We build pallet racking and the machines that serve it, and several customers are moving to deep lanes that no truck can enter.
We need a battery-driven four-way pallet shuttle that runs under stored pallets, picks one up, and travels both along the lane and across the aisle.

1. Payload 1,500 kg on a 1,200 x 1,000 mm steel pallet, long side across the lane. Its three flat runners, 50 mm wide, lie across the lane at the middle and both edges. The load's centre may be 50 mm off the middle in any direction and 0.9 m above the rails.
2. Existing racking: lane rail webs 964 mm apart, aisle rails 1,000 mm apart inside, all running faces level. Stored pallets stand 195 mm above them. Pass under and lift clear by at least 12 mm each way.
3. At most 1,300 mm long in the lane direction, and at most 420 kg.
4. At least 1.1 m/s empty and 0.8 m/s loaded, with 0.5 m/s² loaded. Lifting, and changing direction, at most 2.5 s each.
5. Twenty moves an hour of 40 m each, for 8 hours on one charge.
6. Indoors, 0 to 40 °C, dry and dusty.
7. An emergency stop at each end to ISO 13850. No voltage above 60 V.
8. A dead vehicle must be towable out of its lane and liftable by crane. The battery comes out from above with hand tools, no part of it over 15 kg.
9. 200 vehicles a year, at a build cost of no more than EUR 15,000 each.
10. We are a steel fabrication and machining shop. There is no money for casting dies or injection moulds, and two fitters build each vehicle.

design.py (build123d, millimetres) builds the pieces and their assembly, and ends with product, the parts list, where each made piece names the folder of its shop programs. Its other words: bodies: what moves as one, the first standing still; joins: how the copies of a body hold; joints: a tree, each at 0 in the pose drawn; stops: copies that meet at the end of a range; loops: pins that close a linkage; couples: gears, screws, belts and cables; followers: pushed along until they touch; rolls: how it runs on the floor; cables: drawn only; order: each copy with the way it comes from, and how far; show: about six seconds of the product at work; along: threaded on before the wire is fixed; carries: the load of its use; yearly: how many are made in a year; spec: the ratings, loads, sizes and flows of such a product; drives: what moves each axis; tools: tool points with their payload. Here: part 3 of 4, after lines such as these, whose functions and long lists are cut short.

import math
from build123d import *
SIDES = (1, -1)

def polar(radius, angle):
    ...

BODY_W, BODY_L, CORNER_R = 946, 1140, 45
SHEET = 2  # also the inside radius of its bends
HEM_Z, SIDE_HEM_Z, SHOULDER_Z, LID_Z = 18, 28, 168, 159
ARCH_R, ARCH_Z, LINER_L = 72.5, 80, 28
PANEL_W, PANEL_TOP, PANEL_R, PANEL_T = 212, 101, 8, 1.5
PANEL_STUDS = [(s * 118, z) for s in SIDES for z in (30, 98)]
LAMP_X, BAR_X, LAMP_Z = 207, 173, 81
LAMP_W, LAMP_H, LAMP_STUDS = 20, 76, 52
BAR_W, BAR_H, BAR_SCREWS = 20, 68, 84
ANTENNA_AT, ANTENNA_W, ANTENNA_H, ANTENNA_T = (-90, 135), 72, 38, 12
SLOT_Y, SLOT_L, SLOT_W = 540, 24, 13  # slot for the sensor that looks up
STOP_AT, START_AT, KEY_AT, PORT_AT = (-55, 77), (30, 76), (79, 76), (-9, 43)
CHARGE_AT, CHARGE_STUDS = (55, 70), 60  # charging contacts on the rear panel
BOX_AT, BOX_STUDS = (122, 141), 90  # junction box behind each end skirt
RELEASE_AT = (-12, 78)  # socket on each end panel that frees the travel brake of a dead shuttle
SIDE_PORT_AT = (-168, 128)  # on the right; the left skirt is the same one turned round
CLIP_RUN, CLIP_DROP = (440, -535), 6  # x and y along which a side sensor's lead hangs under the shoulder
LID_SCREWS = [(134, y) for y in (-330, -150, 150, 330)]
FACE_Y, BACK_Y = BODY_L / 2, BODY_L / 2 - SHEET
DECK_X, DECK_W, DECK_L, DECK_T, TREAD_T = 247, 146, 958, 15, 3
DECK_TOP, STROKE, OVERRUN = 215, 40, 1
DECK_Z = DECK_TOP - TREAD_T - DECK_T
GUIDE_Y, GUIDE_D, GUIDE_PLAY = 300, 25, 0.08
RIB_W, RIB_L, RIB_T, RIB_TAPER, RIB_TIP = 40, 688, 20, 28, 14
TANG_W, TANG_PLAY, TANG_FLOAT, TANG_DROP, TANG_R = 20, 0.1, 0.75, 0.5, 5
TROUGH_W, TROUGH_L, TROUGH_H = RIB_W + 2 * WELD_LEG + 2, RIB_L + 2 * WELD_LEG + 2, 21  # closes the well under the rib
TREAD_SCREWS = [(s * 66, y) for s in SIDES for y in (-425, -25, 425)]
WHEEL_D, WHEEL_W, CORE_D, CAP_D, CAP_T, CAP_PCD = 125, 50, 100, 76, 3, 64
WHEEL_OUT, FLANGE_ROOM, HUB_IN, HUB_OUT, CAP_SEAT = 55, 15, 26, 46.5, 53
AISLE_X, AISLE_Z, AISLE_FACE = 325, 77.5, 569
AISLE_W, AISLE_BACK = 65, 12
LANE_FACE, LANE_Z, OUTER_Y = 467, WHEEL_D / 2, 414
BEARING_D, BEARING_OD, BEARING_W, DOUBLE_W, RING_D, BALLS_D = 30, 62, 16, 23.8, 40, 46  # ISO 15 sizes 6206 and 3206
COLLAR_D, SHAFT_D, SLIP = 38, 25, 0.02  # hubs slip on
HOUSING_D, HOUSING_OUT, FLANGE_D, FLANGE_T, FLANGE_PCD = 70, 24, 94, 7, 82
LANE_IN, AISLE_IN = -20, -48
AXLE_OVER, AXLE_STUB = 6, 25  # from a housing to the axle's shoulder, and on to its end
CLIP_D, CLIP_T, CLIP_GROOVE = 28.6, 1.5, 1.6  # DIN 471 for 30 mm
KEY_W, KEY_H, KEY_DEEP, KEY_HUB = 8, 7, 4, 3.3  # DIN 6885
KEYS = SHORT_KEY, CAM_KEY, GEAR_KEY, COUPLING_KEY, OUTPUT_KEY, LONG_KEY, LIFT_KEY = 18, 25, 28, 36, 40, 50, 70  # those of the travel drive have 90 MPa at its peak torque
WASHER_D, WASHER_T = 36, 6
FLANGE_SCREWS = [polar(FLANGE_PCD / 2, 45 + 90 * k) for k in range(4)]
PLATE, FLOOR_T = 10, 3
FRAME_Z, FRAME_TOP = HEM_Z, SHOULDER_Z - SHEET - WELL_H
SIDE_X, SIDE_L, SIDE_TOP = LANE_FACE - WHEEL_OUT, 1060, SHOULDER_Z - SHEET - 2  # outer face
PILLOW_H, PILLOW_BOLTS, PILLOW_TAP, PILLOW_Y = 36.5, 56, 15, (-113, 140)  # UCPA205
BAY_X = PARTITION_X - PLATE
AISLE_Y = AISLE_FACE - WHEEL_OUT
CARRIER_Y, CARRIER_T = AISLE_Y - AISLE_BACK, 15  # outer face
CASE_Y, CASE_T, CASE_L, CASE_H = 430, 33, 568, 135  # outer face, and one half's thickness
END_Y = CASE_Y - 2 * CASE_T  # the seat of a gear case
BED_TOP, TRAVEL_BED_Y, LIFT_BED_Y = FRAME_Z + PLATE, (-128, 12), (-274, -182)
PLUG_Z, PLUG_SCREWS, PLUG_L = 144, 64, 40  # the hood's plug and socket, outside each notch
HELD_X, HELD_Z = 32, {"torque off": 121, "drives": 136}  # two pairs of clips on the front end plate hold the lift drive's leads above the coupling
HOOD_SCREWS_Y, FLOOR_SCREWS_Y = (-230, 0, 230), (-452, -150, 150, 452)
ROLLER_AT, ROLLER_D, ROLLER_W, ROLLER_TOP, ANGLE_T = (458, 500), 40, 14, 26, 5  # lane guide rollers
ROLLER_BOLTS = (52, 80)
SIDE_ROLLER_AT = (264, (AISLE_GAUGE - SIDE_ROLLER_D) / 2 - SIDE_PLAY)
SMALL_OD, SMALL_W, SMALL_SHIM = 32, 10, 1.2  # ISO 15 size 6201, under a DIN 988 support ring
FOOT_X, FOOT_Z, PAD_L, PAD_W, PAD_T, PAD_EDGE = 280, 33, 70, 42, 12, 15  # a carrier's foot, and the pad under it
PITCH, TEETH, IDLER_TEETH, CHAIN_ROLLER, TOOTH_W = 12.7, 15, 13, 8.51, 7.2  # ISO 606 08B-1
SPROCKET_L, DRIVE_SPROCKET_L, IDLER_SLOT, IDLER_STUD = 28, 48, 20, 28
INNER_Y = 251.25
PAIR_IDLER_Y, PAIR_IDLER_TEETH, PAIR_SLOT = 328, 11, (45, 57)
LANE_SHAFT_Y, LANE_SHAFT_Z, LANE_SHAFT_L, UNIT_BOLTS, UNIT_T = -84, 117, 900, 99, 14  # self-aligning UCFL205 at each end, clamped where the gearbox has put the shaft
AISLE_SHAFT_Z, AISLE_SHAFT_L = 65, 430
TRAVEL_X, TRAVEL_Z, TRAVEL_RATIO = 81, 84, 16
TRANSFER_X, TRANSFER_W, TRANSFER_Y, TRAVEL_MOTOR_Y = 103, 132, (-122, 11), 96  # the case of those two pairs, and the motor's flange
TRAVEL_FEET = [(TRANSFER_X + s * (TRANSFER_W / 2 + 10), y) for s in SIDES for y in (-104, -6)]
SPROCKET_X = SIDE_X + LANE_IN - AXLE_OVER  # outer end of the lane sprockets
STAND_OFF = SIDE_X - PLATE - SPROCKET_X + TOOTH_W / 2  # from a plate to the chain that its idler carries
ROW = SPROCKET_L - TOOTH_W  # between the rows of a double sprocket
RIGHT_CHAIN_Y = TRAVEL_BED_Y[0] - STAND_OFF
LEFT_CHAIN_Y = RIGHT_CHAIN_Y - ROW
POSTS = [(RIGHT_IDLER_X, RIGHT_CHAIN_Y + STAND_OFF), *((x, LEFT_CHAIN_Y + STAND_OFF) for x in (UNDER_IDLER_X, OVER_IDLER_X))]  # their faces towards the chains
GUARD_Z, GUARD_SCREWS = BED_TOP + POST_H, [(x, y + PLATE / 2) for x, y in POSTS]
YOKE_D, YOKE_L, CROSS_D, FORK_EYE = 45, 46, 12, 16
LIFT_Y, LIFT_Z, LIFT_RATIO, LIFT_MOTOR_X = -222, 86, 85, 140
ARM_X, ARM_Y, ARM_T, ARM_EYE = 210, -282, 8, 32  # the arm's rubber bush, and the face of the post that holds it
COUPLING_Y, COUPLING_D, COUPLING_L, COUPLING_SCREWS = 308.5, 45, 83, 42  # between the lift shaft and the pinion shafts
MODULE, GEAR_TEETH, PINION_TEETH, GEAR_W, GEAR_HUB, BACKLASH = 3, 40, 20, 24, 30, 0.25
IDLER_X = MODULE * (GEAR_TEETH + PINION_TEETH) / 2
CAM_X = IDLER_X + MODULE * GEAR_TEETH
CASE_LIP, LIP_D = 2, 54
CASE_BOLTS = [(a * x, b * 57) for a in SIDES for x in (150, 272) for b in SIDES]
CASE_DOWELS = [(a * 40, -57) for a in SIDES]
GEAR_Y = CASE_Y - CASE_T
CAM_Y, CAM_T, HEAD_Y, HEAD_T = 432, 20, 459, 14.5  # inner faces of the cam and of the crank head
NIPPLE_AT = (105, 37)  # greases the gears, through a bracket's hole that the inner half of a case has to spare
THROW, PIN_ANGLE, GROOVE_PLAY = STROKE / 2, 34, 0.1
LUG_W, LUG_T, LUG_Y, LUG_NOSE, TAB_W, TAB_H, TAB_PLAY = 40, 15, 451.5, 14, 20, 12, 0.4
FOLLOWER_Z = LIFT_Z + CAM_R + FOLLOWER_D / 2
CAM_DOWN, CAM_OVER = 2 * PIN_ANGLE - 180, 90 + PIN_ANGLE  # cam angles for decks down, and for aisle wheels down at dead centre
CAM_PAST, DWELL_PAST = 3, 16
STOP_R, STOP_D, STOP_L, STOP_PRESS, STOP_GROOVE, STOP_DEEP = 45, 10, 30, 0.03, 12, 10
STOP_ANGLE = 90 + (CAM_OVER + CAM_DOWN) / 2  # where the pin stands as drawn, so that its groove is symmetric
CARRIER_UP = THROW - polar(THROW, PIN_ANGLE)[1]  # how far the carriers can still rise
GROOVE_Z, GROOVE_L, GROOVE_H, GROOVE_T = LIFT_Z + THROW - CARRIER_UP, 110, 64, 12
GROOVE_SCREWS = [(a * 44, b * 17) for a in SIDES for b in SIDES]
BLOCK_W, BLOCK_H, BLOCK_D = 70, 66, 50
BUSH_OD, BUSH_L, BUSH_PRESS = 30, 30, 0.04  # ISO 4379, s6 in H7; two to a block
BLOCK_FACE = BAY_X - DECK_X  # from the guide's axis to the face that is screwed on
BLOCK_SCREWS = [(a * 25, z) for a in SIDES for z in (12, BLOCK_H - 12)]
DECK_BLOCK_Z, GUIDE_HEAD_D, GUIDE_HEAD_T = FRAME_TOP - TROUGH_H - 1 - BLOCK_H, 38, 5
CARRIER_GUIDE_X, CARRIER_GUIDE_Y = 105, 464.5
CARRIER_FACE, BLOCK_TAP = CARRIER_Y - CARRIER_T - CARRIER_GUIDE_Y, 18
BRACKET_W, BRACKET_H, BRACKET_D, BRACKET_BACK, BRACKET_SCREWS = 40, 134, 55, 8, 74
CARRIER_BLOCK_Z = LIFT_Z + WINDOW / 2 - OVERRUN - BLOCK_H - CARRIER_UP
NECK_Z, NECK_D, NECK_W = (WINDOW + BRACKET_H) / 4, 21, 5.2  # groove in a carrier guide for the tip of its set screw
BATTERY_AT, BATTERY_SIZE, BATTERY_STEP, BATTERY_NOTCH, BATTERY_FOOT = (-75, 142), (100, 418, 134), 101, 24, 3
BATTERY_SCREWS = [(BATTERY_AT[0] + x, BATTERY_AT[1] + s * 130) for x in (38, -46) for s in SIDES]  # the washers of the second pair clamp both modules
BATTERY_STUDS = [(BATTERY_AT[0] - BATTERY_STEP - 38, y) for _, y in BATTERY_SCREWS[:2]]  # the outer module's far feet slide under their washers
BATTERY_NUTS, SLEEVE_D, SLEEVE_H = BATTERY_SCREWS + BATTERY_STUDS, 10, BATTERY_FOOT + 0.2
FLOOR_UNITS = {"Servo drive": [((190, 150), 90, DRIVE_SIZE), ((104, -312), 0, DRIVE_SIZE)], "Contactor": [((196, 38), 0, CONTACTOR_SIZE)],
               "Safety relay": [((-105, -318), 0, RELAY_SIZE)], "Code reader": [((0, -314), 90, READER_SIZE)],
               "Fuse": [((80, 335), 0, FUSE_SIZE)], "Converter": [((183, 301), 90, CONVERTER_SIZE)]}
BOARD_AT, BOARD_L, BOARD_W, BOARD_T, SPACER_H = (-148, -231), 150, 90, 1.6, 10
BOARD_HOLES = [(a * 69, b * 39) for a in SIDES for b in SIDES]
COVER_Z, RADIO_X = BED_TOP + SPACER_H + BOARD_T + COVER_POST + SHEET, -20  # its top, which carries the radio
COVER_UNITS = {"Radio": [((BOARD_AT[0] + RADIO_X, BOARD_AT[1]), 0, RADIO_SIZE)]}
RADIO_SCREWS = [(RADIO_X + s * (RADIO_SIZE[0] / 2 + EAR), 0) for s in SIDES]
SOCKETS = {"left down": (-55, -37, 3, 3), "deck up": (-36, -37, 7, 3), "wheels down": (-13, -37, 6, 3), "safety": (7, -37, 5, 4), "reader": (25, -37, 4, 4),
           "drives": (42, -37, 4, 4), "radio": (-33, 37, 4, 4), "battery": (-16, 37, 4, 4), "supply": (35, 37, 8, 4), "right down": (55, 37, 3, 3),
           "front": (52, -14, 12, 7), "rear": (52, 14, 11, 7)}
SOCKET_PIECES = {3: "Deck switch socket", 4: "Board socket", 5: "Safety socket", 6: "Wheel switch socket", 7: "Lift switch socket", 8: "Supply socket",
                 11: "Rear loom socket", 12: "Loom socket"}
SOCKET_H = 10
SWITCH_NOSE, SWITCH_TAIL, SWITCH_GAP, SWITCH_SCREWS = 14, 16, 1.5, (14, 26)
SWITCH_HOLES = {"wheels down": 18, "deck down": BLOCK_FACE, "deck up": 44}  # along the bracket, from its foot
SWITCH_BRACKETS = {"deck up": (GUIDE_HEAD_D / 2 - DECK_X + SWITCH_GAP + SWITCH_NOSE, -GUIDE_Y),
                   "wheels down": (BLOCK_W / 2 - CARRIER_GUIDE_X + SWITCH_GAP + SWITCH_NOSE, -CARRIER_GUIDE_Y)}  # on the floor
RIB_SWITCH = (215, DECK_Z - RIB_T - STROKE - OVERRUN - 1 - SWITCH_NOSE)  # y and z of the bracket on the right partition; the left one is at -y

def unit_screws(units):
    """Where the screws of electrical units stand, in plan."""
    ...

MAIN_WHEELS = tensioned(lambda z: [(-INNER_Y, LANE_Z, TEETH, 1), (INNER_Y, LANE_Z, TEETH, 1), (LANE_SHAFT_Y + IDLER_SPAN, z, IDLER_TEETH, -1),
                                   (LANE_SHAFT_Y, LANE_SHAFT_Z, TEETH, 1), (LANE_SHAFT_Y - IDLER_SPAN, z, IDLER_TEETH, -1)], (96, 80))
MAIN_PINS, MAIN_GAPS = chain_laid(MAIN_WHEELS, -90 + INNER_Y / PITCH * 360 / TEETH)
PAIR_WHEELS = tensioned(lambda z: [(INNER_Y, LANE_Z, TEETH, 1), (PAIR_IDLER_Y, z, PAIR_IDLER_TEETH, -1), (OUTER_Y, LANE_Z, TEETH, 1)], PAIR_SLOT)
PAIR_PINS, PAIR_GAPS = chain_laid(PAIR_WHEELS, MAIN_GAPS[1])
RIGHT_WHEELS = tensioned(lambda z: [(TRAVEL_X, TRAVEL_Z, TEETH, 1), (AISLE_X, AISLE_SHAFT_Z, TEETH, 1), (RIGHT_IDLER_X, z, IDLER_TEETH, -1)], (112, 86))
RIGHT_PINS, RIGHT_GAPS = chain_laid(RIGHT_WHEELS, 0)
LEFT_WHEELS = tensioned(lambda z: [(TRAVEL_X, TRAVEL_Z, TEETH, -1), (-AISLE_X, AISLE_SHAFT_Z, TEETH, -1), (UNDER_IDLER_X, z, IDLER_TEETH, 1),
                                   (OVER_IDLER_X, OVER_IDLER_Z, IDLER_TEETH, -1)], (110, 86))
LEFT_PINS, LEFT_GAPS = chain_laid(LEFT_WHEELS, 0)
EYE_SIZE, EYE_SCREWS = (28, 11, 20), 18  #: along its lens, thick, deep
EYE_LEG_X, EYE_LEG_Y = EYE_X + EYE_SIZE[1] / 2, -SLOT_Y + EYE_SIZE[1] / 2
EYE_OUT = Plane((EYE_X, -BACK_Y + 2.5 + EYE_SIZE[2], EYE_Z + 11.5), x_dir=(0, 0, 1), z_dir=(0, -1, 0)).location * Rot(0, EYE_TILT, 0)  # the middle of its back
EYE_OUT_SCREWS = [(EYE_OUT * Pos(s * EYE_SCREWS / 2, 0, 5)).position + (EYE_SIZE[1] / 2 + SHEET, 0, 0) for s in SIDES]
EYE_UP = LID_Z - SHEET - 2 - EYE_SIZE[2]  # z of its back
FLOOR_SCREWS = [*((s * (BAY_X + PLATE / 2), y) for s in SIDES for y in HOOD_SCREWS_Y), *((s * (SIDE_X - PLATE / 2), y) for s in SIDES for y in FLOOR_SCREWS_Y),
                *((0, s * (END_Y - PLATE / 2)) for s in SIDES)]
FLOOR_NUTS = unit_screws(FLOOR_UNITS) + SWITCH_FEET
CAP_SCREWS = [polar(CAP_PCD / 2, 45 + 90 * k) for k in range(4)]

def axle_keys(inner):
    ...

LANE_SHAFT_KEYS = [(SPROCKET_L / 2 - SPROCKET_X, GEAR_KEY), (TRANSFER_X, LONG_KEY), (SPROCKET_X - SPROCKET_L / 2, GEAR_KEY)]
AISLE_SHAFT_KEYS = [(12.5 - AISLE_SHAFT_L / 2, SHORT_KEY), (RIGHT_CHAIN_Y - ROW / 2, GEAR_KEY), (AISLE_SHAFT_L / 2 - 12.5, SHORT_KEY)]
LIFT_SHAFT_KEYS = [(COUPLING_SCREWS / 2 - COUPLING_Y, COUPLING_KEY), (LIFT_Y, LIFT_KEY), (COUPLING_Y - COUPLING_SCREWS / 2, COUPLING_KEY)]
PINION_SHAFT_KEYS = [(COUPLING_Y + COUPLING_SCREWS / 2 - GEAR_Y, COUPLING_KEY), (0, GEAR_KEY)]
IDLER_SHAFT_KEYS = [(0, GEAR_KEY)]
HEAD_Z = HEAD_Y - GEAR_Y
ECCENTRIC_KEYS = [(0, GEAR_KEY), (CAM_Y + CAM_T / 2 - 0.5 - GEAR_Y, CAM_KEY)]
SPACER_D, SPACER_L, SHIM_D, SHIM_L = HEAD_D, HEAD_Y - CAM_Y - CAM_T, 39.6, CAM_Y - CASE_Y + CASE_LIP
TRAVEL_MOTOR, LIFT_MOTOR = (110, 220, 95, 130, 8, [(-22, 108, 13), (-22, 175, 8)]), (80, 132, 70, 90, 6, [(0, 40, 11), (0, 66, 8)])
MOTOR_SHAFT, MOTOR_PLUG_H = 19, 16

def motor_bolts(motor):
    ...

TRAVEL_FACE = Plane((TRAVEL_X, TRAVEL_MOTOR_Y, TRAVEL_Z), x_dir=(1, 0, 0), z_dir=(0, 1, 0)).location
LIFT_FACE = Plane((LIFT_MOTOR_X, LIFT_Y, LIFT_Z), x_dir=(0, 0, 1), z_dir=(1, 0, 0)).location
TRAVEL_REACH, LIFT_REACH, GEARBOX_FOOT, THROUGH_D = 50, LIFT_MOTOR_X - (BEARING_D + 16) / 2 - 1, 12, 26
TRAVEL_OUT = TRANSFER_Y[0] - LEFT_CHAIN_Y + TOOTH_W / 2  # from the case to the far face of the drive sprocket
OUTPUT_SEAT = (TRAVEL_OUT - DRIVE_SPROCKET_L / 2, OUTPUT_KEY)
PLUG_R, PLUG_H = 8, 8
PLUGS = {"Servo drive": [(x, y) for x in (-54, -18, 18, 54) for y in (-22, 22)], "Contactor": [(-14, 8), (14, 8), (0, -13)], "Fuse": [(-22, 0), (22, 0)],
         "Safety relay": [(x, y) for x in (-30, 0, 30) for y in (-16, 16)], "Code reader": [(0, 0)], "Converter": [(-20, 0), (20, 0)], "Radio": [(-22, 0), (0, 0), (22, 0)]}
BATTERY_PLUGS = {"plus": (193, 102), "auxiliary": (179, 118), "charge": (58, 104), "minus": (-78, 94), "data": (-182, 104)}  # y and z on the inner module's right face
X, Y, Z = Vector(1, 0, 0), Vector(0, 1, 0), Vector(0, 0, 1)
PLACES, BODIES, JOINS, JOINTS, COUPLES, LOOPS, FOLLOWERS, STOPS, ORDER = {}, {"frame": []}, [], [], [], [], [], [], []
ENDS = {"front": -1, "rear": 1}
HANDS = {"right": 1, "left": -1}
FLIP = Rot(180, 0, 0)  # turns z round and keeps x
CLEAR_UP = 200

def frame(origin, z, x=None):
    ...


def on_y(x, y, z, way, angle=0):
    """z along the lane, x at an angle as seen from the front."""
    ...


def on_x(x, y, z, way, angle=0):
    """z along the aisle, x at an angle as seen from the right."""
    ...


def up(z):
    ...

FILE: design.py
def axis(place):
    return Plane(place).z_dir


def put(piece, place, body="frame"):
    PLACES.setdefault(piece, []).append(place)
    name = f"{piece}-{len(PLACES[piece])}"
    BODIES.setdefault(body, []).append(name)
    return name


def step(copies, way=None, travel=CLEAR_UP, then=None):
    copies = [copies] if isinstance(copies, str) else list(copies)
    if then:
        return {"put": copies, "path": [way * travel, then * CLEAR_UP]}
    return {"put": copies, "from": way, "travel": travel} if way else {"put": copies}


def group(name, steps, way, travel=CLEAR_UP, then=None):
    return [{"group": name, "steps": steps}, step("@" + name, way, travel, then)]


def join(kind, one, *others):
    JOINS.extend([other, one, kind] for other in others)


def hinge(name, place, on="frame", **more):
    JOINTS.append({"name": name, "type": "hinge", "on": on, "moves": name, "at": place.position, "axis": axis(place), **more})
    return name


SCREWS = {}  # grade 8.8 or better; every screw that goes into metal is set with medium thread locker
HEADS = {"ISO4762": "Cap screw", "ISO7380": "Button screw", "ISO10642": "Countersunk screw", "ISO4026": "Set screw"}


def screws(standard, size, length, places, body="frame", then=None, travel=None, name=None):
    """One step that drives in screws which all point the same way."""
    name = name or f"{HEADS[standard]} M{size}x{length}"
    SCREWS[name] = (standard, size, length)
    return step([put(name, place, body) for place in places], axis(places[0]), travel or length + 4, then)


def key(shaft, diameter, middle, length, body, then=None):
    place = shaft * frame((diameter / 2 - KEY_DEEP, 0, middle), X, Z)
    return step(put(f"Key 8x7x{length}", place, body), axis(place), KEY_DEEP + 1 if then else 12, then)


def set_screw(hub, z, body, on_key=True):
    top = SHAFT_D / 2 + 6 + (KEY_H - KEY_DEEP if on_key else -SLIP / 2)
    return screws("ISO4026", 6, 6, [hub * frame((top, 0, z), X)], body, travel=14)


def end_screw(place, body, then=None):
    """A washer and its screw on a shaft's end; z points away from the shaft."""
    return [step(put("End washer", place, body), axis(place), 20, then), screws("ISO10642", 8, 20, [place * up(WASHER_T)], body, then, 30)]


def bearing(place, turning, still, piece="Bearing"):
    return [put(piece + " inner ring", place, turning), put(piece + " outer ring", place, still)]


# ---- Welded frame and floor
ORDER.append(step(put("Travel bed", up(FRAME_Z))))
for hand, s in HANDS.items():
    ORDER.append(step(partition := put("Partition", on_x(s * (BAY_X + PLATE / 2) - PLATE / 2, 0, 0, 1)), s * X))
    join("weld", partition, "Travel bed-1", "Lift bed-1")  # MAG fillets
ORDER.append(step(put("Lift bed", up(FRAME_Z)), Z))
for bed_name, piece, x, y in (*(("Travel bed-1", "Tensioner post", x, y + PLATE) for x, y in POSTS), ("Lift bed-1", "Torque post", ARM_X, ARM_Y)):
    ORDER.append(step(post := put(piece, on_y(x, y, BED_TOP, -1)), Z))
    join("weld", bed_name, post)
for end, e in ENDS.items():
    ORDER.append(step(plate := put("End plate", frame((0, e * (END_Y - PLATE), 0), e * Y, -e * X)), e * Y))
    join("weld", plate, "Partition-1", "Partition-2", "Side plate-1", "Side plate-2")
for hand, s in HANDS.items():
    ORDER.append(step(put("Side plate", on_x(s * (SIDE_X - PLATE / 2) - PLATE / 2, 0, 0, 1)), s * X))
tray = put("Floor tray", up(FRAME_Z - FLOOR_T))
nuts = [put(piece, frame((x, y, FRAME_Z - FLOOR_T), -Z)) for piece, places in (("Clinch nut", FLOOR_NUTS), ("Clinch nut M6", BATTERY_NUTS)) for x, y in places]
join("press", tray, *nuts)
ORDER += [*group("floor", [step(tray), step(nuts, -Z, 20)], -Z), screws("ISO7380", 5, 12, [frame((x, y, FRAME_Z - FLOOR_T), -Z) for x, y in FLOOR_SCREWS])]
studs = [Pos(x, y, FRAME_Z) for x, y in BATTERY_STUDS]
ORDER += [step([put("Battery sleeve", stud) for stud in studs], Z), step([put("Large washer M6", stud * up(SLEEVE_H)) for stud in studs], Z),
          screws("ISO4762", 6, 12, [stud * up(SLEEVE_H + 2) for stud in studs])]


# ---- Wheel sets
LANE_SET = ("Wheel housing", "Stub axle", "Bearing", "Bearing spacer", LANE_IN, BEARING_W)
AISLE_SET = ("Aisle housing", "Aisle axle", "Double bearing", "Aisle bearing spacer", AISLE_IN, DOUBLE_W)


def cartridge(name, seat, spin, on, kind):
    """Housing, bearings and axle, built aside; spin is where the keys point. No force passes through the balls: the outer bearing is pressed onto the axle
    by its inner ring, and into the housing by its outer ring; the inner bearing follows the spacer under a flat punch on both rings, with axle and housing backed."""
    housing_piece, axle_piece, outer_piece, spacer_piece, end, width = kind
    housing, axle = put(housing_piece, seat, on), put(axle_piece, spin, name)
    outer, inner = bearing(seat * up(HOUSING_OUT - width), name, on, outer_piece), bearing(seat * up(end), name, on)
    join("press", housing, outer[1], inner[1])
    join("press", axle, outer[0], inner[0])
    out = axis(seat)
    return [step(housing), *group(name + " axle", [step(axle), step(outer, -out, 120)], out, 120),
            step(put(spacer_piece, spin * up(end + BEARING_W), name), -out, 100), step(inner, -out, 60),
            step(put("Circlip", spin * up(end - CLIP_T), name), -out, 40), *(key(spin, SHAFT_D, middle, SHORT_KEY, name) for middle in axle_keys(end))]


def wheel(name, seat, spin, on, pieces=("Wheel core", "Tyre"), back=0):
    """The housing's screws, then the wheel with its washer and cap."""
    (core, tyre), out = (put(piece, spin, name) for piece in pieces), axis(seat)
    join("overmould", core, tyre)  # the tyre is cast onto the core before the wheel comes to the line
    return [screws("ISO4762", 6, 16, [seat * Pos(x, y, FLANGE_T - back) for x, y in FLANGE_SCREWS], on),
            *group(name + " with tyre", [step(core), {"put": [tyre], "in_place": "poured"}], out, 70), *end_screw(spin * up(HUB_OUT), name),
            step(put("Hub cap", spin * up(CAP_SEAT), name), out, 20), screws("ISO10642", 3, 8, [spin * Pos(x, y, CAP_SEAT + CAP_T) for x, y in CAP_SCREWS], name)]


ROLLING, WHEEL_SPROCKET = [], {}

for hand, s in HANDS.items():
    for end, e in ENDS.items():
        for which, y, gap in (("inner", INNER_Y, PAIR_GAPS[0]), ("outer", OUTER_Y, PAIR_GAPS[2])):
            seat, spin = (on_x(s * SIDE_X, e * y, LANE_Z, s, angle) for angle in (0, gap if e > 0 else 180 - gap))
            name = hinge(f"{hand} {end} {which} wheel", on_x(s * SIDE_X, e * y, LANE_Z, -1))
            steps, sprocket = cartridge(name, seat, spin, "frame", LANE_SET), spin * up(LANE_IN - AXLE_OVER - SPROCKET_L)
            WHEEL_SPROCKET[hand, end, which] = put("Double sprocket" if which == "inner" else "Sprocket", sprocket, name)
            steps += [step(WHEEL_SPROCKET[hand, end, which], -s * X, 40), *end_screw(sprocket * FLIP, name)]
            ORDER += group(name + " set", steps, s * X, 100) + wheel(name, seat, spin, "frame")
            ROLLING.append([name, f"Tyre-{len(PLACES['Tyre'])}"])


# ---- Bolts for the lane shaft's bearings, and the chain idlers
for s in SIDES:
    ORDER.append(step([put("Bolt M14x45", on_x(s * (SIDE_X - PLATE), LANE_SHAFT_Y + k * UNIT_BOLTS / 2, LANE_SHAFT_Z, -s)) for k in SIDES], -s * X, 50))


def idler(name, place, turning, way_out, piece="Idler", stand_off=STAND_OFF):
    """place: on the plate's face, z towards the chain. The stud is clamped in its slot, which sets the tension."""
    hinge(name, frame(place.position, turning))
    sprocket = put(piece + " sprocket", place * up(stand_off), name)
    ORDER.append(step([put(piece + " stud", place), sprocket], axis(place), 42, Z))
    for fastener, depth, travel in (("Washer M12", PLATE, 21), ("Lock nut M12", PLATE + 2.5, 18)):
        ORDER.append({"put": [put(fastener, place * up(-depth) * FLIP)], "path": [-axis(place) * travel, *way_out]})
    return sprocket


SIDE_IDLERS = {hand: {f"{hand} idler {k // 2}": idler(f"{hand} idler {k // 2}", on_x(s * (SIDE_X - PLATE), *MAIN_WHEELS[k][:2], -s, MAIN_GAPS[k]), -X, [s * X * 40]) for k in (2, 4)}
               for hand, s in HANDS.items()}
PAIR_IDLERS = {(hand, end): idler(f"{hand} {end} pair idler", on_x(s * (SIDE_X - PLATE), e * PAIR_IDLER_Y, PAIR_WHEELS[1][1], -s, 90 + e * (PAIR_GAPS[1] - 90)),
                                  -X, [s * X * 60], "Pair idler", STAND_OFF + ROW) for hand, s in HANDS.items() for end, e in ENDS.items()}
AISLE_IDLERS = {hand: {name: idler(name, on_y(wheels[k][0], y + STAND_OFF, wheels[k][1], -1, gaps[k]), Y, [Y * 10, Z * CLEAR_UP]) for k, name in enumerate(names, 2)}
                for hand, y, wheels, gaps, names in (("right", RIGHT_CHAIN_Y, RIGHT_WHEELS, RIGHT_GAPS, ["right aisle idler"]),
                                                     ("left", LEFT_CHAIN_Y, LEFT_WHEELS, LEFT_GAPS, ["under idler", "over idler"]))}


# ---- Deck guides
def guide_block(place, body, piece="Guide block"):
    block, low, high = put(piece, place, body), *(put("Guide bush", place * up(z), body) for z in (0, BLOCK_H - BUSH_L))
    join("press", block, low, high)
    return block, [step(block), step(low, -Z, 40), step(high, Z, 40)]


DECK_GUIDES = {}
for hand, s in HANDS.items():
    for end, e in ENDS.items():
        place = frame((s * DECK_X, e * GUIDE_Y, DECK_BLOCK_Z), Z, s * X)
        block, steps = guide_block(place, "frame")
        guide = put("Deck guide", Pos(s * DECK_X, e * GUIDE_Y, DECK_Z), hand + " deck")
        DECK_GUIDES[hand] = (block, guide)
        ORDER += [*group(f"{hand} {end} deck guide", [*steps, step(guide, -Z, 150)], Z),
                  screws("ISO4762", 8, 50, [place * frame((BLOCK_FACE - BLOCK_D + 9, y, z), -X) for y, z in BLOCK_SCREWS], then=Z, travel=62)]

# ---- Aisle shafts
AISLE_SPIN = {hand: 90 + math.remainder(gaps[1] - 90, 360 / TEETH) for hand, gaps in zip(HANDS, (RIGHT_GAPS, LEFT_GAPS))}  # keys and set screws on top
AISLE_SPROCKET = {}
for hand, s in HANDS.items():
    name = hinge(hand + " aisle shaft", shaft := on_y(s * AISLE_X, 0, AISLE_SHAFT_Z, 1, AISLE_SPIN[hand]))
    place = shaft * up(AISLE_SHAFT_KEYS[1][0]) * (FLIP if s > 0 else Pos()) * up(-SPROCKET_L / 2)
    AISLE_SPROCKET[hand] = put("Sprocket", place, name)
    steps = [step(put("Aisle shaft", shaft, name))]
    for y in PILLOW_Y:
        block, insert = put("Pillow block", frame((s * AISLE_X, y, AISLE_SHAFT_Z), Y, s * X)), put("Pillow block insert", shaft * up(y), name)
        steps += [step([block, insert], Y, 330), set_screw(shaft * up(y), 14.8, name, on_key=False)]
    steps += [key(shaft, SHAFT_D, *AISLE_SHAFT_KEYS[1], name), step(AISLE_SPROCKET[hand], -Y, 120), set_screw(place, SPROCKET_L / 2, name),
              *(key(shaft, SHAFT_D, *seat, name) for seat in AISLE_SHAFT_KEYS[::2])]
    ORDER += [*group(name + " set", steps, Z),
              screws("ISO4762", 10, 20, [frame((s * BAY_X, y, AISLE_SHAFT_Z + k * PILLOW_BOLTS / 2), -s * X) for y in PILLOW_Y for k in SIDES])]

# ---- Electrical units and controller, before the shafts that pass over them
def fit_units(units, z):
    return [*(step(put(piece, Pos(x, y, z) * Rot(0, 0, turn)), Z) for piece, copies in units.items() for (x, y), turn, _ in copies),
            screws("ISO4762", 4, 8, [Pos(x, y, z + 3) for x, y in unit_screws(units)])]


board, roof = Pos(*BOARD_AT, BED_TOP + SPACER_H), Pos(*BOARD_AT, COVER_Z)
SOCKET = {name: board * Pos(x, y, BOARD_T) for name, (x, y, _, _) in SOCKETS.items()}
sockets = [put(SOCKET_PIECES[SOCKETS[name][2]], place) for name, place in SOCKET.items()]
cover, seal, nuts = put("Board cover", roof * FLIP), put("Cover seal", roof), [put("Clinch nut", roof * Pos(x, y, -SHEET) * FLIP) for x, y in RADIO_SCREWS]
join("solder", "Controller board-1", *sockets)
join("press", cover, *nuts)
join("glue", cover, seal)
ORDER += [*fit_units(FLOOR_UNITS, FRAME_Z), step([put("Board spacer", board * Pos(x, y, -SPACER_H)) for x, y in BOARD_HOLES], Z),
          *group("controller", [step(put("Controller board", board)), step(sockets, Z, 20)], Z),
          step([put("Cover standoff", board * Pos(x, y, BOARD_T)) for x, y in BOARD_HOLES], Z),
          *group("board cover", [step(cover), step(nuts, -Z, 40), step(seal, Z, 20)], Z), screws("ISO7380", 3, 6, [roof * Pos(x, y) for x, y in BOARD_HOLES]),
          *fit_units(COVER_UNITS, COVER_Z)]


# ---- Lift gearmotor on its shaft
def motor(kind, face, sizes, body):
    stator, rotor = put(kind + " stator", face), put(kind + " rotor", face, body)
    return [step([stator, rotor], axis(face), 60), screws("ISO4762", sizes[4], 25 if sizes[4] == 8 else 20, [face * Pos(x, y, 10) for x, y in motor_bolts(sizes)], travel=sizes[1] + 20)]


def coupling_screw(y):
    return screws("ISO4026", 6, 6, [lift_shaft * frame((0, -(BEARING_D - SLIP) / 2 - 6, y), -Y)], "lift", travel=14)


IDLER_ANGLE = 180 / GEAR_TEETH - PIN_ANGLE
PINION_ANGLE = 180 / PINION_TEETH - IDLER_ANGLE * GEAR_TEETH / PINION_TEETH
GEARING = GEAR_TEETH / PINION_TEETH
LIFT_RANGE = [(CAM_DOWN - CAM_PAST) * GEARING, (CAM_OVER + CAM_PAST) * GEARING]
lift_shaft, arm = on_y(0, 0, LIFT_Z, 1, PINION_ANGLE), on_y(ARM_X, ARM_Y - PLATE, LIFT_Z, -1)
hinge("lift", lift_shaft, range=LIFT_RANGE)
hinge("lift rotor", LIFT_FACE)
steps = [step([put("Lift gearbox", Pos()), put("Lift gearbox input", LIFT_FACE, "lift rotor"), put("Lift gearbox output", lift_shaft * up(LIFT_Y), "lift")]),
         *motor("Lift", LIFT_FACE, LIFT_MOTOR, "lift rotor"),
         *group("keyed lift shaft", [step(put("Lift shaft", lift_shaft, "lift")), key(lift_shaft, BEARING_D, *LIFT_SHAFT_KEYS[1], "lift")], Y, 150)]
for e in ENDS.values():
    steps += [key(lift_shaft, BEARING_D, *LIFT_SHAFT_KEYS[1 + e], "lift", e * Y), step(put("Coupling", lift_shaft * up(e * COUPLING_Y), "lift"), e * Y, 60),
              coupling_screw(e * (COUPLING_Y - COUPLING_SCREWS / 2))]
ORDER += [*group("lift unit", steps, Z), step(put("Washer M10", arm), -Y, 10), screws("ISO4762", 10, 25, [arm * up(2)], then=Z)]
COUPLES.append({"follows": "lift rotor", "drive": "lift", "ratio": LIFT_RATIO, "between": ["Lift gearbox input-1", "Lift gearbox output-1"], "unit": True})


# ---- Gear cases with cams: each is built and timed on the bench, with its gears in view, and the inner half slips on last
def track_roller(name, seat, body):
    """The roller and the steps that fit it; z points away from the face that it is clamped to."""
    roller = put("Track roller", seat, hinge(name, seat, on=body))
    return roller, [step([put("Track roller inner ring", seat, body), roller], axis(seat), 20), step(put("Roller stud", seat, body), axis(seat), 36)]


def case_bearings(place, shaft, body):
    """The inner and the outer bearing of a shaft whose gear is at this place."""
    rings = [bearing(place * turn * up(CASE_T - CASE_LIP - BEARING_W), body, "frame") for turn in (FLIP, Pos())]
    join("press", shaft, *(inner for inner, _ in rings))
    return rings


def gear_set(name, place, body, shaft_piece, gear_piece, keys):
    """The gear; the steps that drop it into the outer half with its shaft and outer bearing; and those that follow once all gears are in mesh."""
    shaft, gear, out = put(shaft_piece, place, body), put(gear_piece, place, body), axis(place)
    behind, before = case_bearings(place, shaft, body)
    steps = [step(shaft), key(place, BEARING_D, *keys[-1], body), step(gear, out, 60), step(before, out, 30)]
    return gear, group(name + " set", steps, -out, 80), [step(behind, -out, 90), *(key(place, BEARING_D, *seat, body) for seat in keys[:-1])]


CAMS = {}
for end, e in ENDS.items():
    out = e * Y
    inner, outer = put("Gear case", frame((0, e * END_Y, LIFT_Z), out, -e * X)), put("Gear case", frame((0, e * CASE_Y, LIFT_Z), -out, e * X))
    pinion, first, last = gear_set(end + " pinion", on_y(0, e * GEAR_Y, LIFT_Z, e, PINION_ANGLE), "lift", "Pinion shaft", "Pinion", PINION_SHAFT_KEYS)
    steps = [step(outer), *first]
    for hand, s in HANDS.items():
        cam = hinge(f"{end} {hand} cam", on_y(s * CAM_X, 0, LIFT_Z, 1))
        place = on_y(s * CAM_X, e * GEAR_Y, LIFT_Z, e, PIN_ANGLE)
        shaft, gear = put("Eccentric shaft", place, cam), put("Gear", place, cam)
        behind, before = case_bearings(place, shaft, cam)
        CAMS[end, hand] = put("Cam", on_y(s * CAM_X, e * (CAM_Y + CAM_T / 2) + CAM_T / 2, LIFT_Z, -1, PIN_ANGLE), cam)
        stop = put("Stop pin", on_y(s * CAM_X, e * (CAM_Y + CAM_T), LIFT_Z, -e, STOP_ANGLE) * Pos(STOP_R, 0), cam)
        join("press", CAMS[end, hand], stop)
        _, pin = track_roller(f"{end} {hand} pin roller", place * Pos(THROW, 0, HEAD_Z + HEAD_T), cam)
        steps += [step(before, -out, 50),
                  *group(cam + " set", [step(shaft), key(place, BEARING_D, *ECCENTRIC_KEYS[1], cam), step(put("Cam spacer", place * up(HEAD_Z - SPACER_L), cam), -out, 120),
                                        *group(cam + " with pin", [step(CAMS[end, hand]), step(stop, -out, 30)], -out, 120),
                                        step(put("Cam shim", place * up(CASE_T - CASE_LIP), cam), -out, 100), *pin], out, 100),
                  key(place, BEARING_D, *ECCENTRIC_KEYS[0], cam), step(gear, -out, 80), step(behind, -out, 30), *end_screw(place * up(CASE_LIP - CASE_T) * FLIP, cam)]
        name = hinge(f"{end} {hand} idler gear", on_y(s * IDLER_X, 0, LIFT_Z, 1))
        idler_gear, fitted, closing = gear_set(name, on_y(s * IDLER_X, e * GEAR_Y, LIFT_Z, e, IDLER_ANGLE), name, "Idler shaft", "Gear", IDLER_SHAFT_KEYS)
        steps += fitted + closing
        COUPLES += [{"follows": name, "drive": "lift", "ratio": -1 / GEARING, "between": [idler_gear, pinion]},
                    {"follows": cam, "drive": name, "ratio": -1, "between": [gear, idler_gear]}]
    dowels = [put("Dowel", on_y(x, e * (END_Y - PLATE + 1), LIFT_Z + z, e)) for x, z in CASE_DOWELS]
    join("press", inner, *dowels)
    nipple = put("Grease nipple", on_y(NIPPLE_AT[0], e * END_Y, LIFT_Z + NIPPLE_AT[1], -e))
    steps += last + group(end + " inner case", [step(inner), step(dowels, out, 80), step(nipple, -out, 20)], -out, 120)
    ORDER += [*group(end + " gear case", steps, out, 140), screws("ISO4762", 8, 75, [on_y(x, e * CASE_Y, LIFT_Z + z, e) for x, z in CASE_BOLTS]),
              coupling_screw(e * (COUPLING_Y + COUPLING_SCREWS / 2))]
STOPS += [{"joint": "lift", "at": at, "between": [stop, outer]} for at in LIFT_RANGE]

# ---- Travel gearmotor with the lane shaft
lane_shaft = on_x(0, LANE_SHAFT_Y, LANE_SHAFT_Z, 1, MAIN_GAPS[3])
aisle_output = on_y(TRAVEL_X, TRANSFER_Y[0], TRAVEL_Z, -1)
hinge("travel", on_x(0, LANE_SHAFT_Y, LANE_SHAFT_Z, -1))
hinge("aisle output", on_y(TRAVEL_X, TRANSFER_Y[0], TRAVEL_Z, 1))
hinge("travel rotor", TRAVEL_FACE)
steps = [step([put("Travel gearbox", Pos()), put("Travel gearbox input", TRAVEL_FACE, "travel rotor"),
               put("Travel gearbox lane output", lane_shaft * up(TRANSFER_X), "travel"), put("Travel gearbox aisle output", aisle_output, "aisle output")]),
         *motor("Travel", TRAVEL_FACE, TRAVEL_MOTOR, "travel rotor"), key(aisle_output, BEARING_D, *OUTPUT_SEAT, "aisle output"),
         step(OUTPUT_SPROCKET := put("Drive sprocket", aisle_output * up(TRAVEL_OUT) * FLIP, "aisle output"), -Y, 60),
         *end_screw(aisle_output * up(TRAVEL_OUT), "aisle output"),
         *group("keyed lane shaft", [step(put("Lane shaft", lane_shaft, "travel")), key(lane_shaft, SHAFT_D, *LANE_SHAFT_KEYS[1], "travel")], X, 640)]
LANE_SPROCKET = {}
for hand, s in HANDS.items():
    place = on_x(s * SPROCKET_X, LANE_SHAFT_Y, LANE_SHAFT_Z, -s, MAIN_GAPS[3])
    LANE_SPROCKET[hand] = put("Sprocket", place, "travel")
    steps += [key(lane_shaft, SHAFT_D, *LANE_SHAFT_KEYS[1 + s], "travel"), step(LANE_SPROCKET[hand], s * X, 100), set_screw(place, SPROCKET_L / 2, "travel")]
ORDER += [*group("travel unit", steps, Z), screws("ISO4762", 8, 20, [Pos(x, y, BED_TOP + GEARBOX_FOOT) for x, y in TRAVEL_FEET])]
for hand, s in HANDS.items():
    seat, place = on_x(s * SIDE_X, LANE_SHAFT_Y, LANE_SHAFT_Z, s), on_x(s * (SIDE_X + 16), LANE_SHAFT_Y, LANE_SHAFT_Z, s, MAIN_GAPS[3])
    ORDER += [step([put("Flange unit", seat), put("Flange unit insert", place, "travel")], s * X, 60),
              step([put("Lock nut M14", seat * Pos(k * UNIT_BOLTS / 2, 0, UNIT_T)) for k in SIDES], s * X, 30), set_screw(place, 14.8, "travel", on_key=False)]
COUPLES += [{"follows": "aisle output", "drive": "travel", "ratio": 1, "between": ["Travel gearbox aisle output-1", "Travel gearbox lane output-1"], "unit": True},
            {"follows": "travel rotor", "drive": "aisle output", "ratio": TRAVEL_RATIO, "between": ["Travel gearbox input-1", "Travel gearbox aisle output-1"], "unit": True}]


# ---- Chains
def chain(piece, place, drive, driver, driven, crossed=()):
    belt = put(piece, place)
    ORDER.append({"put": [belt], "in_place": "threaded"})
    COUPLES.extend({"follows": joint, "drive": drive, "between": [copy, driver], "belt": belt, **({"crossed": True} if joint in crossed else {})} for joint, copy in driven.items())


for hand, s in HANDS.items():
    idlers, row_x = SIDE_IDLERS[hand], SPROCKET_X - TOOTH_W / 2
    chain("Main chain", on_x(s * row_x, 0, 0, 1), "travel", LANE_SPROCKET[hand],
          {**{f"{hand} {end} inner wheel": WHEEL_SPROCKET[hand, end, "inner"] for end in ENDS}, **idlers}, idlers)
    for end, e in ENDS.items():
        pair = f"{hand} {end} pair idler"
        chain("Pair chain", frame((s * (row_x - ROW), 0, 0), e * X, e * Y), f"{hand} {end} inner wheel", WHEEL_SPROCKET[hand, end, "inner"],
              {f"{hand} {end} outer wheel": WHEEL_SPROCKET[hand, end, "outer"], pair: PAIR_IDLERS[hand, end]}, [pair])
for hand, y in (("right", RIGHT_CHAIN_Y), ("left", LEFT_CHAIN_Y)):
    chain(hand.capitalize() + " aisle chain", on_y(0, y, 0, -1), "aisle output", OUTPUT_SPROCKET, {hand + " aisle shaft": AISLE_SPROCKET[hand], **AISLE_IDLERS[hand]},
          ["right aisle idler", "under idler"])
ORDER += [step(put("Chain guard", up(GUARD_Z)), Z), screws("ISO7380", 5, 12, [Pos(x, y, GUARD_Z + FLOOR_T) for x, y in GUARD_SCREWS])]


# ---- Cardan shafts and carriers
def cardan(end, hand, wheel_body):
    """Two universal joints and a sliding square between an aisle shaft and a wheel."""
    e, s, name = ENDS[end], HANDS[hand], f"{end} {hand} cardan"
    near = on_y(s * AISLE_X, e * (AISLE_SHAFT_L / 2 - 25 + YOKE_L), AISLE_SHAFT_Z, e, AISLE_SPIN[hand])
    far = on_y(s * AISLE_X, e * (AISLE_Y + AISLE_IN - AXLE_OVER - YOKE_L), AISLE_Z, -e, AISLE_SPIN[hand])
    along, eyes = (far.position - near.position).normalized(), Plane(near).x_dir
    across = along.cross(eyes).normalized()
    hinge(name + " near cross", frame(near.position, eyes), on=hand + " aisle shaft")
    hinge(name + " tube", frame(near.position, across), on=name + " near cross")
    # The bar can slide much further; its range is what the wheel change uses
    JOINTS.append({"name": name + " bar", "type": "slide", "on": name + " tube", "moves": name + " bar", "at": far.position, "axis": along, "range": [-2, 2]})
    hinge(name + " far cross", frame(far.position, across), on=name + " bar")
    LOOPS.extend({"between": [name + " far cross", wheel_body], "at": far.position + k * FORK_EYE * eyes, "axis": eyes} for k in SIDES)
    ORDER.extend([step([put("Cardan hub", near, hand + " aisle shaft"), put("Cardan cross", frame(near.position, eyes.cross(across), eyes), name + " near cross"),
                        put("Cardan tube", frame(near.position, -along, across), name + " tube"), put("Cardan bar", frame(far.position, along, across), name + " bar"),
                        put("Cardan cross", frame(far.position, eyes.cross(across), eyes), name + " far cross"), put("Cardan hub", far, wheel_body)], e * Y, 360),
                  set_screw(near, 12.5 - YOKE_L, hand + " aisle shaft")])
    return set_screw(far, 12.5 - YOKE_L, wheel_body)


for end, e in ENDS.items():
    out, body = e * Y, end + " carrier"
    JOINTS.append({"name": body, "type": "slide", "on": "frame", "moves": body, "at": (0, e * CARRIER_GUIDE_Y, LIFT_Z), "axis": Z,
                   "range": [CARRIER_UP - STROKE - OVERRUN, CARRIER_UP + OVERRUN]})
    carrier = put("Carrier", frame((0, e * (CARRIER_Y - CARRIER_T), 0), out, -e * X), body)
    pad_at = {hand: frame((s * SIDE_ROLLER_AT[0], e * SIDE_ROLLER_AT[1], FOOT_Z - PAD_T), Z, s * X) for hand, s in HANDS.items()}
    pads = [put("Roller pad", place if e * HANDS[hand] > 0 else place * up(PAD_T) * FLIP, body) for hand, place in pad_at.items()]
    join("weld", carrier, *pads)
    steps, later = [step(carrier), step(pads, -Z, 30)], []
    for hand, place in pad_at.items():
        name = hinge(f"{end} {hand} aisle roller", place, on=body)
        roller, rings = put("Aisle roller", place, name), bearing(place * up(-SMALL_SHIM - SMALL_W), body, name, "Roller bearing")
        join("press", roller, rings[1])
        steps += [*group(name + " set", [step(roller), step(rings, Z, 20), step(put("Aisle roller stud", place * FLIP, body), -Z, 50),
                                         step(put("Support ring", place * up(-SMALL_SHIM), body), Z, 40)], -Z, 40),
                  {"put": [put("Nut M12x1.5", place * up(PAD_T), body)], "path": [Z * 13.5, -out * 40]}]
    for hand, s in HANDS.items():
        bracket_at = frame((s * CARRIER_GUIDE_X, e * CASE_Y, LIFT_Z), e * X, out)
        bracket = put("Guide bracket", bracket_at)
        ORDER += [step(bracket, out, 80), screws("ISO10642", 8, 25, [bracket_at * frame((BRACKET_BACK, k * BRACKET_SCREWS / 2, 0), X) for k in SIDES], travel=90)]
        place = frame((s * CARRIER_GUIDE_X, e * CARRIER_GUIDE_Y, CARRIER_BLOCK_Z), Z, out)
        block, bushed = guide_block(place, body, "Carrier block")
        ORDER += [*group(f"{end} {hand} carrier block", bushed, out, 80), step(put("Carrier guide", Pos(s * CARRIER_GUIDE_X, e * CARRIER_GUIDE_Y, LIFT_Z)), Z),
                  screws("ISO4026", 5, 8, [on_y(s * CARRIER_GUIDE_X, e * (CARRIER_GUIDE_Y + NECK_D / 2 + 8), LIFT_Z + NECK_Z, e)], travel=60)]
        inside = CARRIER_Y - CARRIER_T - GROOVE_T
        groove = put("Groove plate", on_y(s * CAM_X, e * (inside + GROOVE_T / 2) + GROOVE_T / 2, GROOVE_Z, -1), body)
        LOOPS.append({"between": [body, f"{end} {hand} pin roller"], "type": "slot", "along": X, "axis": Y,
                      "at": (s * CAM_X + polar(THROW, PIN_ANGLE)[0], e * (inside + GROOVE_T / 2), GROOVE_Z)})
        name = f"{end} {hand} aisle wheel"
        seat, spin = on_y(s * AISLE_X, e * AISLE_Y, AISLE_Z, e), on_y(s * AISLE_X, e * AISLE_Y, AISLE_Z, e, AISLE_SPIN[hand])
        hinge(name, frame(seat.position, Y), on=body)
        steps += [step(groove, -out, 60),
                  screws("ISO4762", 8, 25, [on_y(s * CAM_X + x, e * inside, GROOVE_Z + z, -e) for x, z in GROOVE_SCREWS], body),
                  *group(name + " set", cartridge(name, seat, spin, body, AISLE_SET), out, 120), *wheel(name, seat, spin, body, ("Aisle wheel core", "Aisle tyre"), AISLE_BACK)]
        later += [cardan(end, hand, name), screws("ISO4762", 8, 30, [place * frame((CARRIER_FACE + CARRIER_T, y, z), X) for y, z in BLOCK_SCREWS], body)]
    ORDER += group(body + " set", steps, out, 150) + later
    STOPS += [{"joint": body, "at": at, "between": [block, bracket]} for at in (CARRIER_UP - STROKE - OVERRUN, CARRIER_UP + OVERRUN)]

# ---- Lane guide rollers
for hand, s in HANDS.items():
    for end, e in ENDS.items():
        place = frame((s * SIDE_X, e * ROLLER_AT[1], 0), Z, s * X)
        roller = Pos(s * ROLLER_AT[0], e * ROLLER_AT[1], ROLLER_TOP + 1)
        name = hinge(f"{end} {hand} guide roller", roller)
        steps = [step(put("Roller bracket", place)), step([put("Guide roller stud", roller), put("Guide roller", roller, name)], -Z, 30),
                 step(put("Lock nut M8", roller * up(ANGLE_T)), Z, 20)]
        bolts = [place * frame((ANGLE_T, 0, z), X) for z in ROLLER_BOLTS]
        ORDER += [*group(name + " set", steps, s * X, 60), step([put("Washer M8", bolt) for bolt in bolts], s * X, 10), screws("ISO4762", 8, 16, [bolt * up(1.6) for bolt in bolts])]

# ---- Lift switches: each is screwed in until it switches, and locked by its nut
SWITCH_AT = {**{name: Pos(x, y, FRAME_Z) for name, (x, y) in SWITCH_BRACKETS.items()},
             **{hand + " down": frame((s * BAY_X, s * RIB_SWITCH[0], RIB_SWITCH[1]), -s * X, -Z) for hand, s in HANDS.items()}}
for name, place in SWITCH_AT.items():
    on_floor = name in SWITCH_BRACKETS
    seat = place * frame((0, 0, SWITCH_HOLES[name if on_floor else "deck down"]), X)
    way_in = [axis(seat) * 20, *([] if on_floor else [Y * math.copysign(30, -place.position.Y)]), Z * CLEAR_UP]
    ORDER += [step(put("Switch bracket", place), Z), screws("ISO4762", 4, 8 if on_floor else 10, [place * Pos(x, 0, FLOOR_T) for x in SWITCH_SCREWS], then=Z, travel=62),
              {"put": [put("Inductive switch", seat)], "path": way_in}, {"put": [put("Switch nut", seat * up(FLOOR_T))], "path": way_in}]

# ---- Hood: welded, painted, dressed, then lowered on
TURNS = {"front": Pos(), "rear": Rot(0, 0, 180)}
FACES = {end: turn * frame((0, -FACE_Y, 0), -Y, X) for end, turn in TURNS.items()}
welded, dressed, WELLS = [], [], {}
for (end, turn), (hand, s) in zip(TURNS.items(), HANDS.items()):
    shoulder = put("Shoulder", turn)
    well = WELLS[hand] = put("Deck well", turn * Pos(DECK_X, 0, FRAME_TOP))
    side = put("Side skirt", turn * on_x(BODY_W / 2 - SHEET, 0, 0, 1))
    join("weld", shoulder, well, side, "End skirt-1", "End skirt-2")  # TIG, ground flush
    join("weld", side, "End skirt-1", "End skirt-2")
    join("weld", well, trough := put("Rib trough", turn * Pos(DECK_X, 0, FRAME_TOP - TROUGH_H)))
    welded += [step(shoulder, Z if welded else None), step(well, -Z), step(trough, -Z), step(side, s * X)]
    nuts = [put("Clinch nut", turn * frame((x, y, LID_Z - 2 * SHEET), -Z)) for x, y in LID_SCREWS]
    join("press", shoulder, *nuts)
    sensor = put("Side range sensor", turn * on_x(BODY_W / 2, *SIDE_PORT_AT, 1))
    join("snap", side, sensor)
    clips = [put("Cable clip", turn * Pos(x, y, SHOULDER_Z - SHEET) * Rot(0, 0, angle))
             for x, y, angle in (*((CLIP_RUN[0], y, 90) for y in (-230, -480)), *((x, CLIP_RUN[1], 0) for x in (412, 230)))]
    join("glue", shoulder, *clips)
    dressed += [step(nuts, -Z, 20), step(sensor, s * X, 40), step(clips, -Z)]

for end, turn in TURNS.items():
    face, out = FACES[end], ENDS[end] * Y
    back = face * up(-SHEET)
    skirt, bracket = put("End skirt", turn), put("Sensor bracket", turn)
    liners = [put("Arch liner", back * Pos(s * AISLE_X, ARCH_Z, -LINER_L)) for s in SIDES]
    studs = [put("Weld stud", back * Pos(x, z) * FLIP) for x, z in (*PANEL_STUDS, *((BOX_AT[0] + s * BOX_STUDS / 2, BOX_AT[1]) for s in SIDES))]
    join("weld", skirt, bracket, *liners, *studs)
    welded += group(end + " face", [step(skirt), step([bracket, *liners, *studs], -out, 100)], out)
    plate = put("Control panel" if end == "front" else "Rear panel", back * up(-PANEL_T))
    behind = back * up(-PANEL_T)
    sensor = put("Range sensor", back * Pos(*PORT_AT))
    join("snap", plate, sensor)
    dressed += [step(plate, -out, 20), step([put("Nut M4", behind * Pos(*at) * FLIP) for at in PANEL_STUDS], -out, 20), step(sensor, out, 40)]
    buttons = [("Stop button", STOP_AT, 22), ("Start button", START_AT, 22), ("Key switch", KEY_AT, 19)]
    for piece, at, thread in buttons if end == "front" else buttons[:1]:
        dressed += [step([put(piece, back * Pos(*at)), put(piece + " head", back * Pos(*at))], out, 50), step(put(f"Panel nut M{thread}", behind * Pos(*at) * FLIP), -out, 50)]
    dressed += [step(put("Release socket", back * Pos(*RELEASE_AT)), out, 30), step(put("Panel nut M16", behind * Pos(*RELEASE_AT) * FLIP), -out, 20)]
    if end == "rear":
        dressed += [step(put("Charging contacts", back * Pos(*CHARGE_AT)), out, 30),
                    step([put("Nut M4", behind * Pos(CHARGE_AT[0] + s * CHARGE_STUDS / 2, CHARGE_AT[1]) * FLIP) for s in SIDES], -out, 20)]
    dressed += [step([put("Lamp", face * Pos(s * LAMP_X, LAMP_Z)) for s in SIDES], out, 30),
                step([put("Nut M4", back * Pos(s * LAMP_X, LAMP_Z + k * LAMP_STUDS / 2) * FLIP) for s in SIDES for k in SIDES], -out, 20),
                step([put("Charge bar", face * Pos(s * BAR_X, LAMP_Z)) for s in SIDES], -out, 30),
                screws("ISO7380", 3, 8, [face * Pos(s * BAR_X, LAMP_Z + k * BAR_SCREWS / 2) for s in SIDES for k in SIDES], name="Painted screw"),
                step(put("Antenna", face * Pos(*ANTENNA_AT)), out, 30), step(put("Antenna nut", back * Pos(*ANTENNA_AT) * FLIP), -out, 20),
                step(put("Photoelectric sensor", turn * EYE_OUT), -Z, 15),
                screws("ISO4762", 3, 10, [turn * frame(at, X) for at in EYE_OUT_SCREWS]),
                step(put("Photoelectric sensor", turn * Pos(0, -SLOT_Y, EYE_UP)), Z, 40),
                screws("ISO4762", 3, 10, [turn * frame((k * EYE_SCREWS / 2, EYE_LEG_Y + SHEET, EYE_UP + 5), Y) for k in SIDES]),
                step(put("Junction box", back * Pos(*BOX_AT) * FLIP), -out, 60, -Z),
                step([put("Nut M4", back * Pos(BOX_AT[0] + s * BOX_STUDS / 2, BOX_AT[1], -3) * FLIP) for s in SIDES], -out, 20)]
PLUG_AT, plugs = {end: turn * on_y(0, -CASE_Y, PLUG_Z, -1) for end, turn in TURNS.items()}, []
for k, (end, turn) in enumerate(TURNS.items(), 1):
    entry, hood_socket, hood_plug = put("Cable entry", turn * frame((0, PLATE - END_Y, 0), -Y, X)), put("Hood socket", PLUG_AT[end]), put("Hood plug", PLUG_AT[end])
    join("glue", f"End plate-{k}", entry)
    join("snap", hood_socket, hood_plug)
    ORDER += [step(entry, Z), step(hood_socket, Z), screws("ISO4762", 4, 10, [PLUG_AT[end] * Pos(s * PLUG_SCREWS / 2, 0, 3) for s in SIDES])]
    plugs.append(step(hood_plug, ENDS[end] * Y, 12, Z))
clips = [put("Cable clip", frame((s * HELD_X, PLATE - END_Y, z), -Y, X)) for z in HELD_Z.values() for s in SIDES]
join("glue", "End plate-1", *clips)
ORDER.append(step(clips, Y, 20, Z))
ORDER += [*group("hood", welded + dressed, Z, 260), screws("ISO7380", 5, 10, [Pos(s * (BAY_X + PLATE / 2), y, FRAME_TOP + SHEET) for s in SIDES for y in HOOD_SCREWS_Y]), *plugs]

# ---- Battery, in through the opening for the lid
feet = [Pos(x, y, FRAME_Z + BATTERY_FOOT) for x, y in BATTERY_SCREWS]
ORDER += [step(put("Battery extension", Pos(BATTERY_AT[0] - BATTERY_STEP, BATTERY_AT[1], FRAME_Z)), X, BATTERY_STEP, Z), step(put("Battery", Pos(*BATTERY_AT, FRAME_Z)), Z),
          {"put": [put("Large washer M6", foot) for foot in feet], "path": [Z * (BATTERY_SIZE[2] - 2.5), X * 10, Z * 40]},
          screws("ISO4762", 6, 12, [foot * up(2) for foot in feet], travel=CLEAR_UP),
          step(put("Centre lid", up(LID_Z - SHEET)), Z), screws("ISO7380", 4, 6, [Pos(s * x, y, LID_Z) for s in SIDES for x, y in LID_SCREWS], name="Lid screw")]

# ---- Decks
for (hand, s), turn in zip(HANDS.items(), TURNS.values()):
    body, place = hand + " deck", turn * Pos(DECK_X, 0, DECK_Z)
    JOINTS.append({"name": body, "type": "slide", "on": "frame", "moves": body, "at": (s * DECK_X, 0, DECK_Z), "axis": Z, "range": [-STROKE - OVERRUN, OVERRUN]})
    plate, rib = put("Deck plate", place, body), put("Deck rib", place * up(-RIB_T), body)
    lugs = [put("Roller lug", frame((s * CAM_X, e * LUG_Y, FOLLOWER_Z), e * Y, -e * X), body) for e in ENDS.values()]
    join("weld", plate, rib, *lugs)
    steps = [step(plate), step([rib, *lugs], -Z, 60)]
    for end, e in ENDS.items():
        roller, fitted = track_roller(f"{end} {hand} deck roller", on_y(s * CAM_X, e * LUG_Y, FOLLOWER_Z, -e), body)
        steps += fitted
    FOLLOWERS.append({"joint": body, "between": [roller, CAMS["rear", hand]], "toward": -1})
    STOPS += [{"joint": body, "at": OVERRUN, "between": DECK_GUIDES[hand][::-1]}, {"joint": body, "at": -STROKE - OVERRUN, "between": [plate, WELLS[hand]]}]
    ORDER += [*group(body + " set", steps, Z), step([put("Shoulder screw", place * Pos(0, e * GUIDE_Y, -TANG_DROP), body) for e in SIDES], Z, 40),
              step(put("Tread plate", place * up(DECK_T), body), Z), screws("ISO10642", 3, 8, [place * Pos(x, y, DECK_T + TREAD_T) for x, y in TREAD_SCREWS], body)]
ORDER.append(step(put("Pallet", up(DECK_TOP), "pallet"), Z))
JOINTS.append({"name": "pallet", "type": "slide", "on": "right deck", "moves": "pallet", "at": (DECK_X, 0, DECK_TOP), "axis": Z, "range": [0, 100], "loose": True})


# ======== Cables
# 48 V power: battery (two modules of 20 Ah in parallel, 100 A) - 60 A time-lag fuse - contactor - travel drive (37 A, 75 A peak; 10 mm2 singles) - lift drive
#   (19 A, 38 A peak; 6 mm2 singles). Travel and lift never run together. The rails are insulated from the frame, and no voltage passes 60 V.
# Each drive feeds its motor and its spring brake by the orange cable (travel 4 x 6 mm2, lift 4 x 2.5 mm2, each with a pair for the brake),
#   and reads its encoder by the green one. To tow a dead shuttle, 24 V from outside goes by either end panel's socket and its blue cable to the travel brake.
# 48 V auxiliary: the battery's fused 5 A output - converter - 24 V, 5 A - controller board (3 A at most, on two contacts a pole; 4 A fuse), which makes 3.3 V for itself.
#   The key switch works the converter's remote input, by way of the front loom and the board: with the key off, the contactor is open and all is dead.
# 24 V from the board: safety relay and contactor coil, both drives' logic and brakes (by the violet cables), radio, code reader, four lift switches, and by a loom to each end's junction box
# CAN: board - lift drive - travel drive; board - battery, radio and code reader.
# The charging contacts go by 2 x 1.5 mm2 to the battery's own charge switch (16 A), which leaves them dead away from the charger.
# Stop: each button has its own two-channel cable to the safety relay, which drops the contactor and the drives' safe torque off
#   (the violet cable takes that pair on to the travel drive); the brakes then close. Only the start button resets it: its blue cable takes the relay's own 24 V
#   back to the reset input, in series with the contactor's mirror contact, which comes in the coil's cable. The board only reads the relay's state.
# Every lead from the hood ends in one of its two plugs, under the lid.
CABLES = []
RED, BLACK_WIRE, GREY_WIRE, ORANGE_WIRE, GREEN_WIRE, YELLOW_WIRE, VIOLET_WIRE, BLUE_WIRE = (f"{c} rubber" for c in ("red", "black", "grey", "orange", "green", "yellow", "purple", "blue"))
BEND, ON_GUARD, OVER_BOX = 4, GUARD_Z + FLOOR_T + 2.7, 143  # bend radius in diameters; the levels of the runs on the chain guard and over the planetary stage


def cable(d, finish, *points):
    """A cable through its corners, each rounded to a radius of BEND diameters, or less where its legs are too short."""
    points = [Vector(p) for p in points]
    legs = [b - a for a, b in zip(points, points[1:])]
    room = [leg.length / (1 if k in (0, len(legs) - 1) else 2) - 0.3 for k, leg in enumerate(legs)]
    through = [(points[0], legs[0])]
    for corner, u, v, before, after in zip(points[1:], legs, legs[1:], room, room[1:]):
        back = min(BEND * d * math.tan(math.radians(u.get_angle(v)) / 2), before, after)
        through += [(corner - u.normalized() * back, u), (corner + v.normalized() * back, v)]
    CABLES.append({"d": d, "finish": finish, "through": [["frame", at, way.normalized()] for at, way in (*through, (points[-1], legs[-1]))]})


def plug(piece, number, copy=0):
    """The top of one of a unit's plugs."""
    size = {**FLOOR_UNITS, **COVER_UNITS}[piece][copy][2]
    return (PLACES[piece][copy] * Pos(*PLUGS[piece][number], size[2] + PLUG_H)).position


def lug(piece, number, side):
    """The same plug, entered from the side."""
    return plug(piece, number) + PLUG_R * side - PLUG_H / 2 * Z


def socket(name):
    return (SOCKET[name] * up(SOCKET_H)).position


def battery(name):
    return Vector(*BATTERY_AT, FRAME_Z) + Vector(BATTERY_SIZE[0] / 2 + 5, *BATTERY_PLUGS[name])


def travel_plug(number):
    """The tip of one of the travel motor's straight plugs."""
    return (TRAVEL_FACE * Pos(TRAVEL_MOTOR[0] / 2 + MOTOR_PLUG_H, *TRAVEL_MOTOR[5][number][:2])).position


def lift_plug(number, toward):
    """The side of one of the lift motor's angled plugs, which is turned towards a point."""
    y, z, radius = LIFT_MOTOR[5][number]
    middle = (LIFT_FACE * Pos((LIFT_MOTOR[0] + MOTOR_PLUG_H) / 2, y, z)).position
    return middle + Vector(toward.X - middle.X, toward.Y - middle.Y).normalized() * radius


def rise(end, z):
    return [end, (end.X, end.Y, z)]


def span(start, z, end, *corners):
    """Up from one plug, along at one level, and down into another."""
    return [*rise(start, z), *((x, y, z) for x, y in corners), *rise(end, z)[::-1]]


def switch(name):
    return (SWITCH_AT[name] * Pos(SWITCH_TAIL, 0, SWITCH_HOLES.get(name, BLOCK_FACE))).position


def on_hood(end, *points):
    """Points given for the front end, turned to either end."""
    return [(TURNS[end] * Pos(*p)).position for p in points]
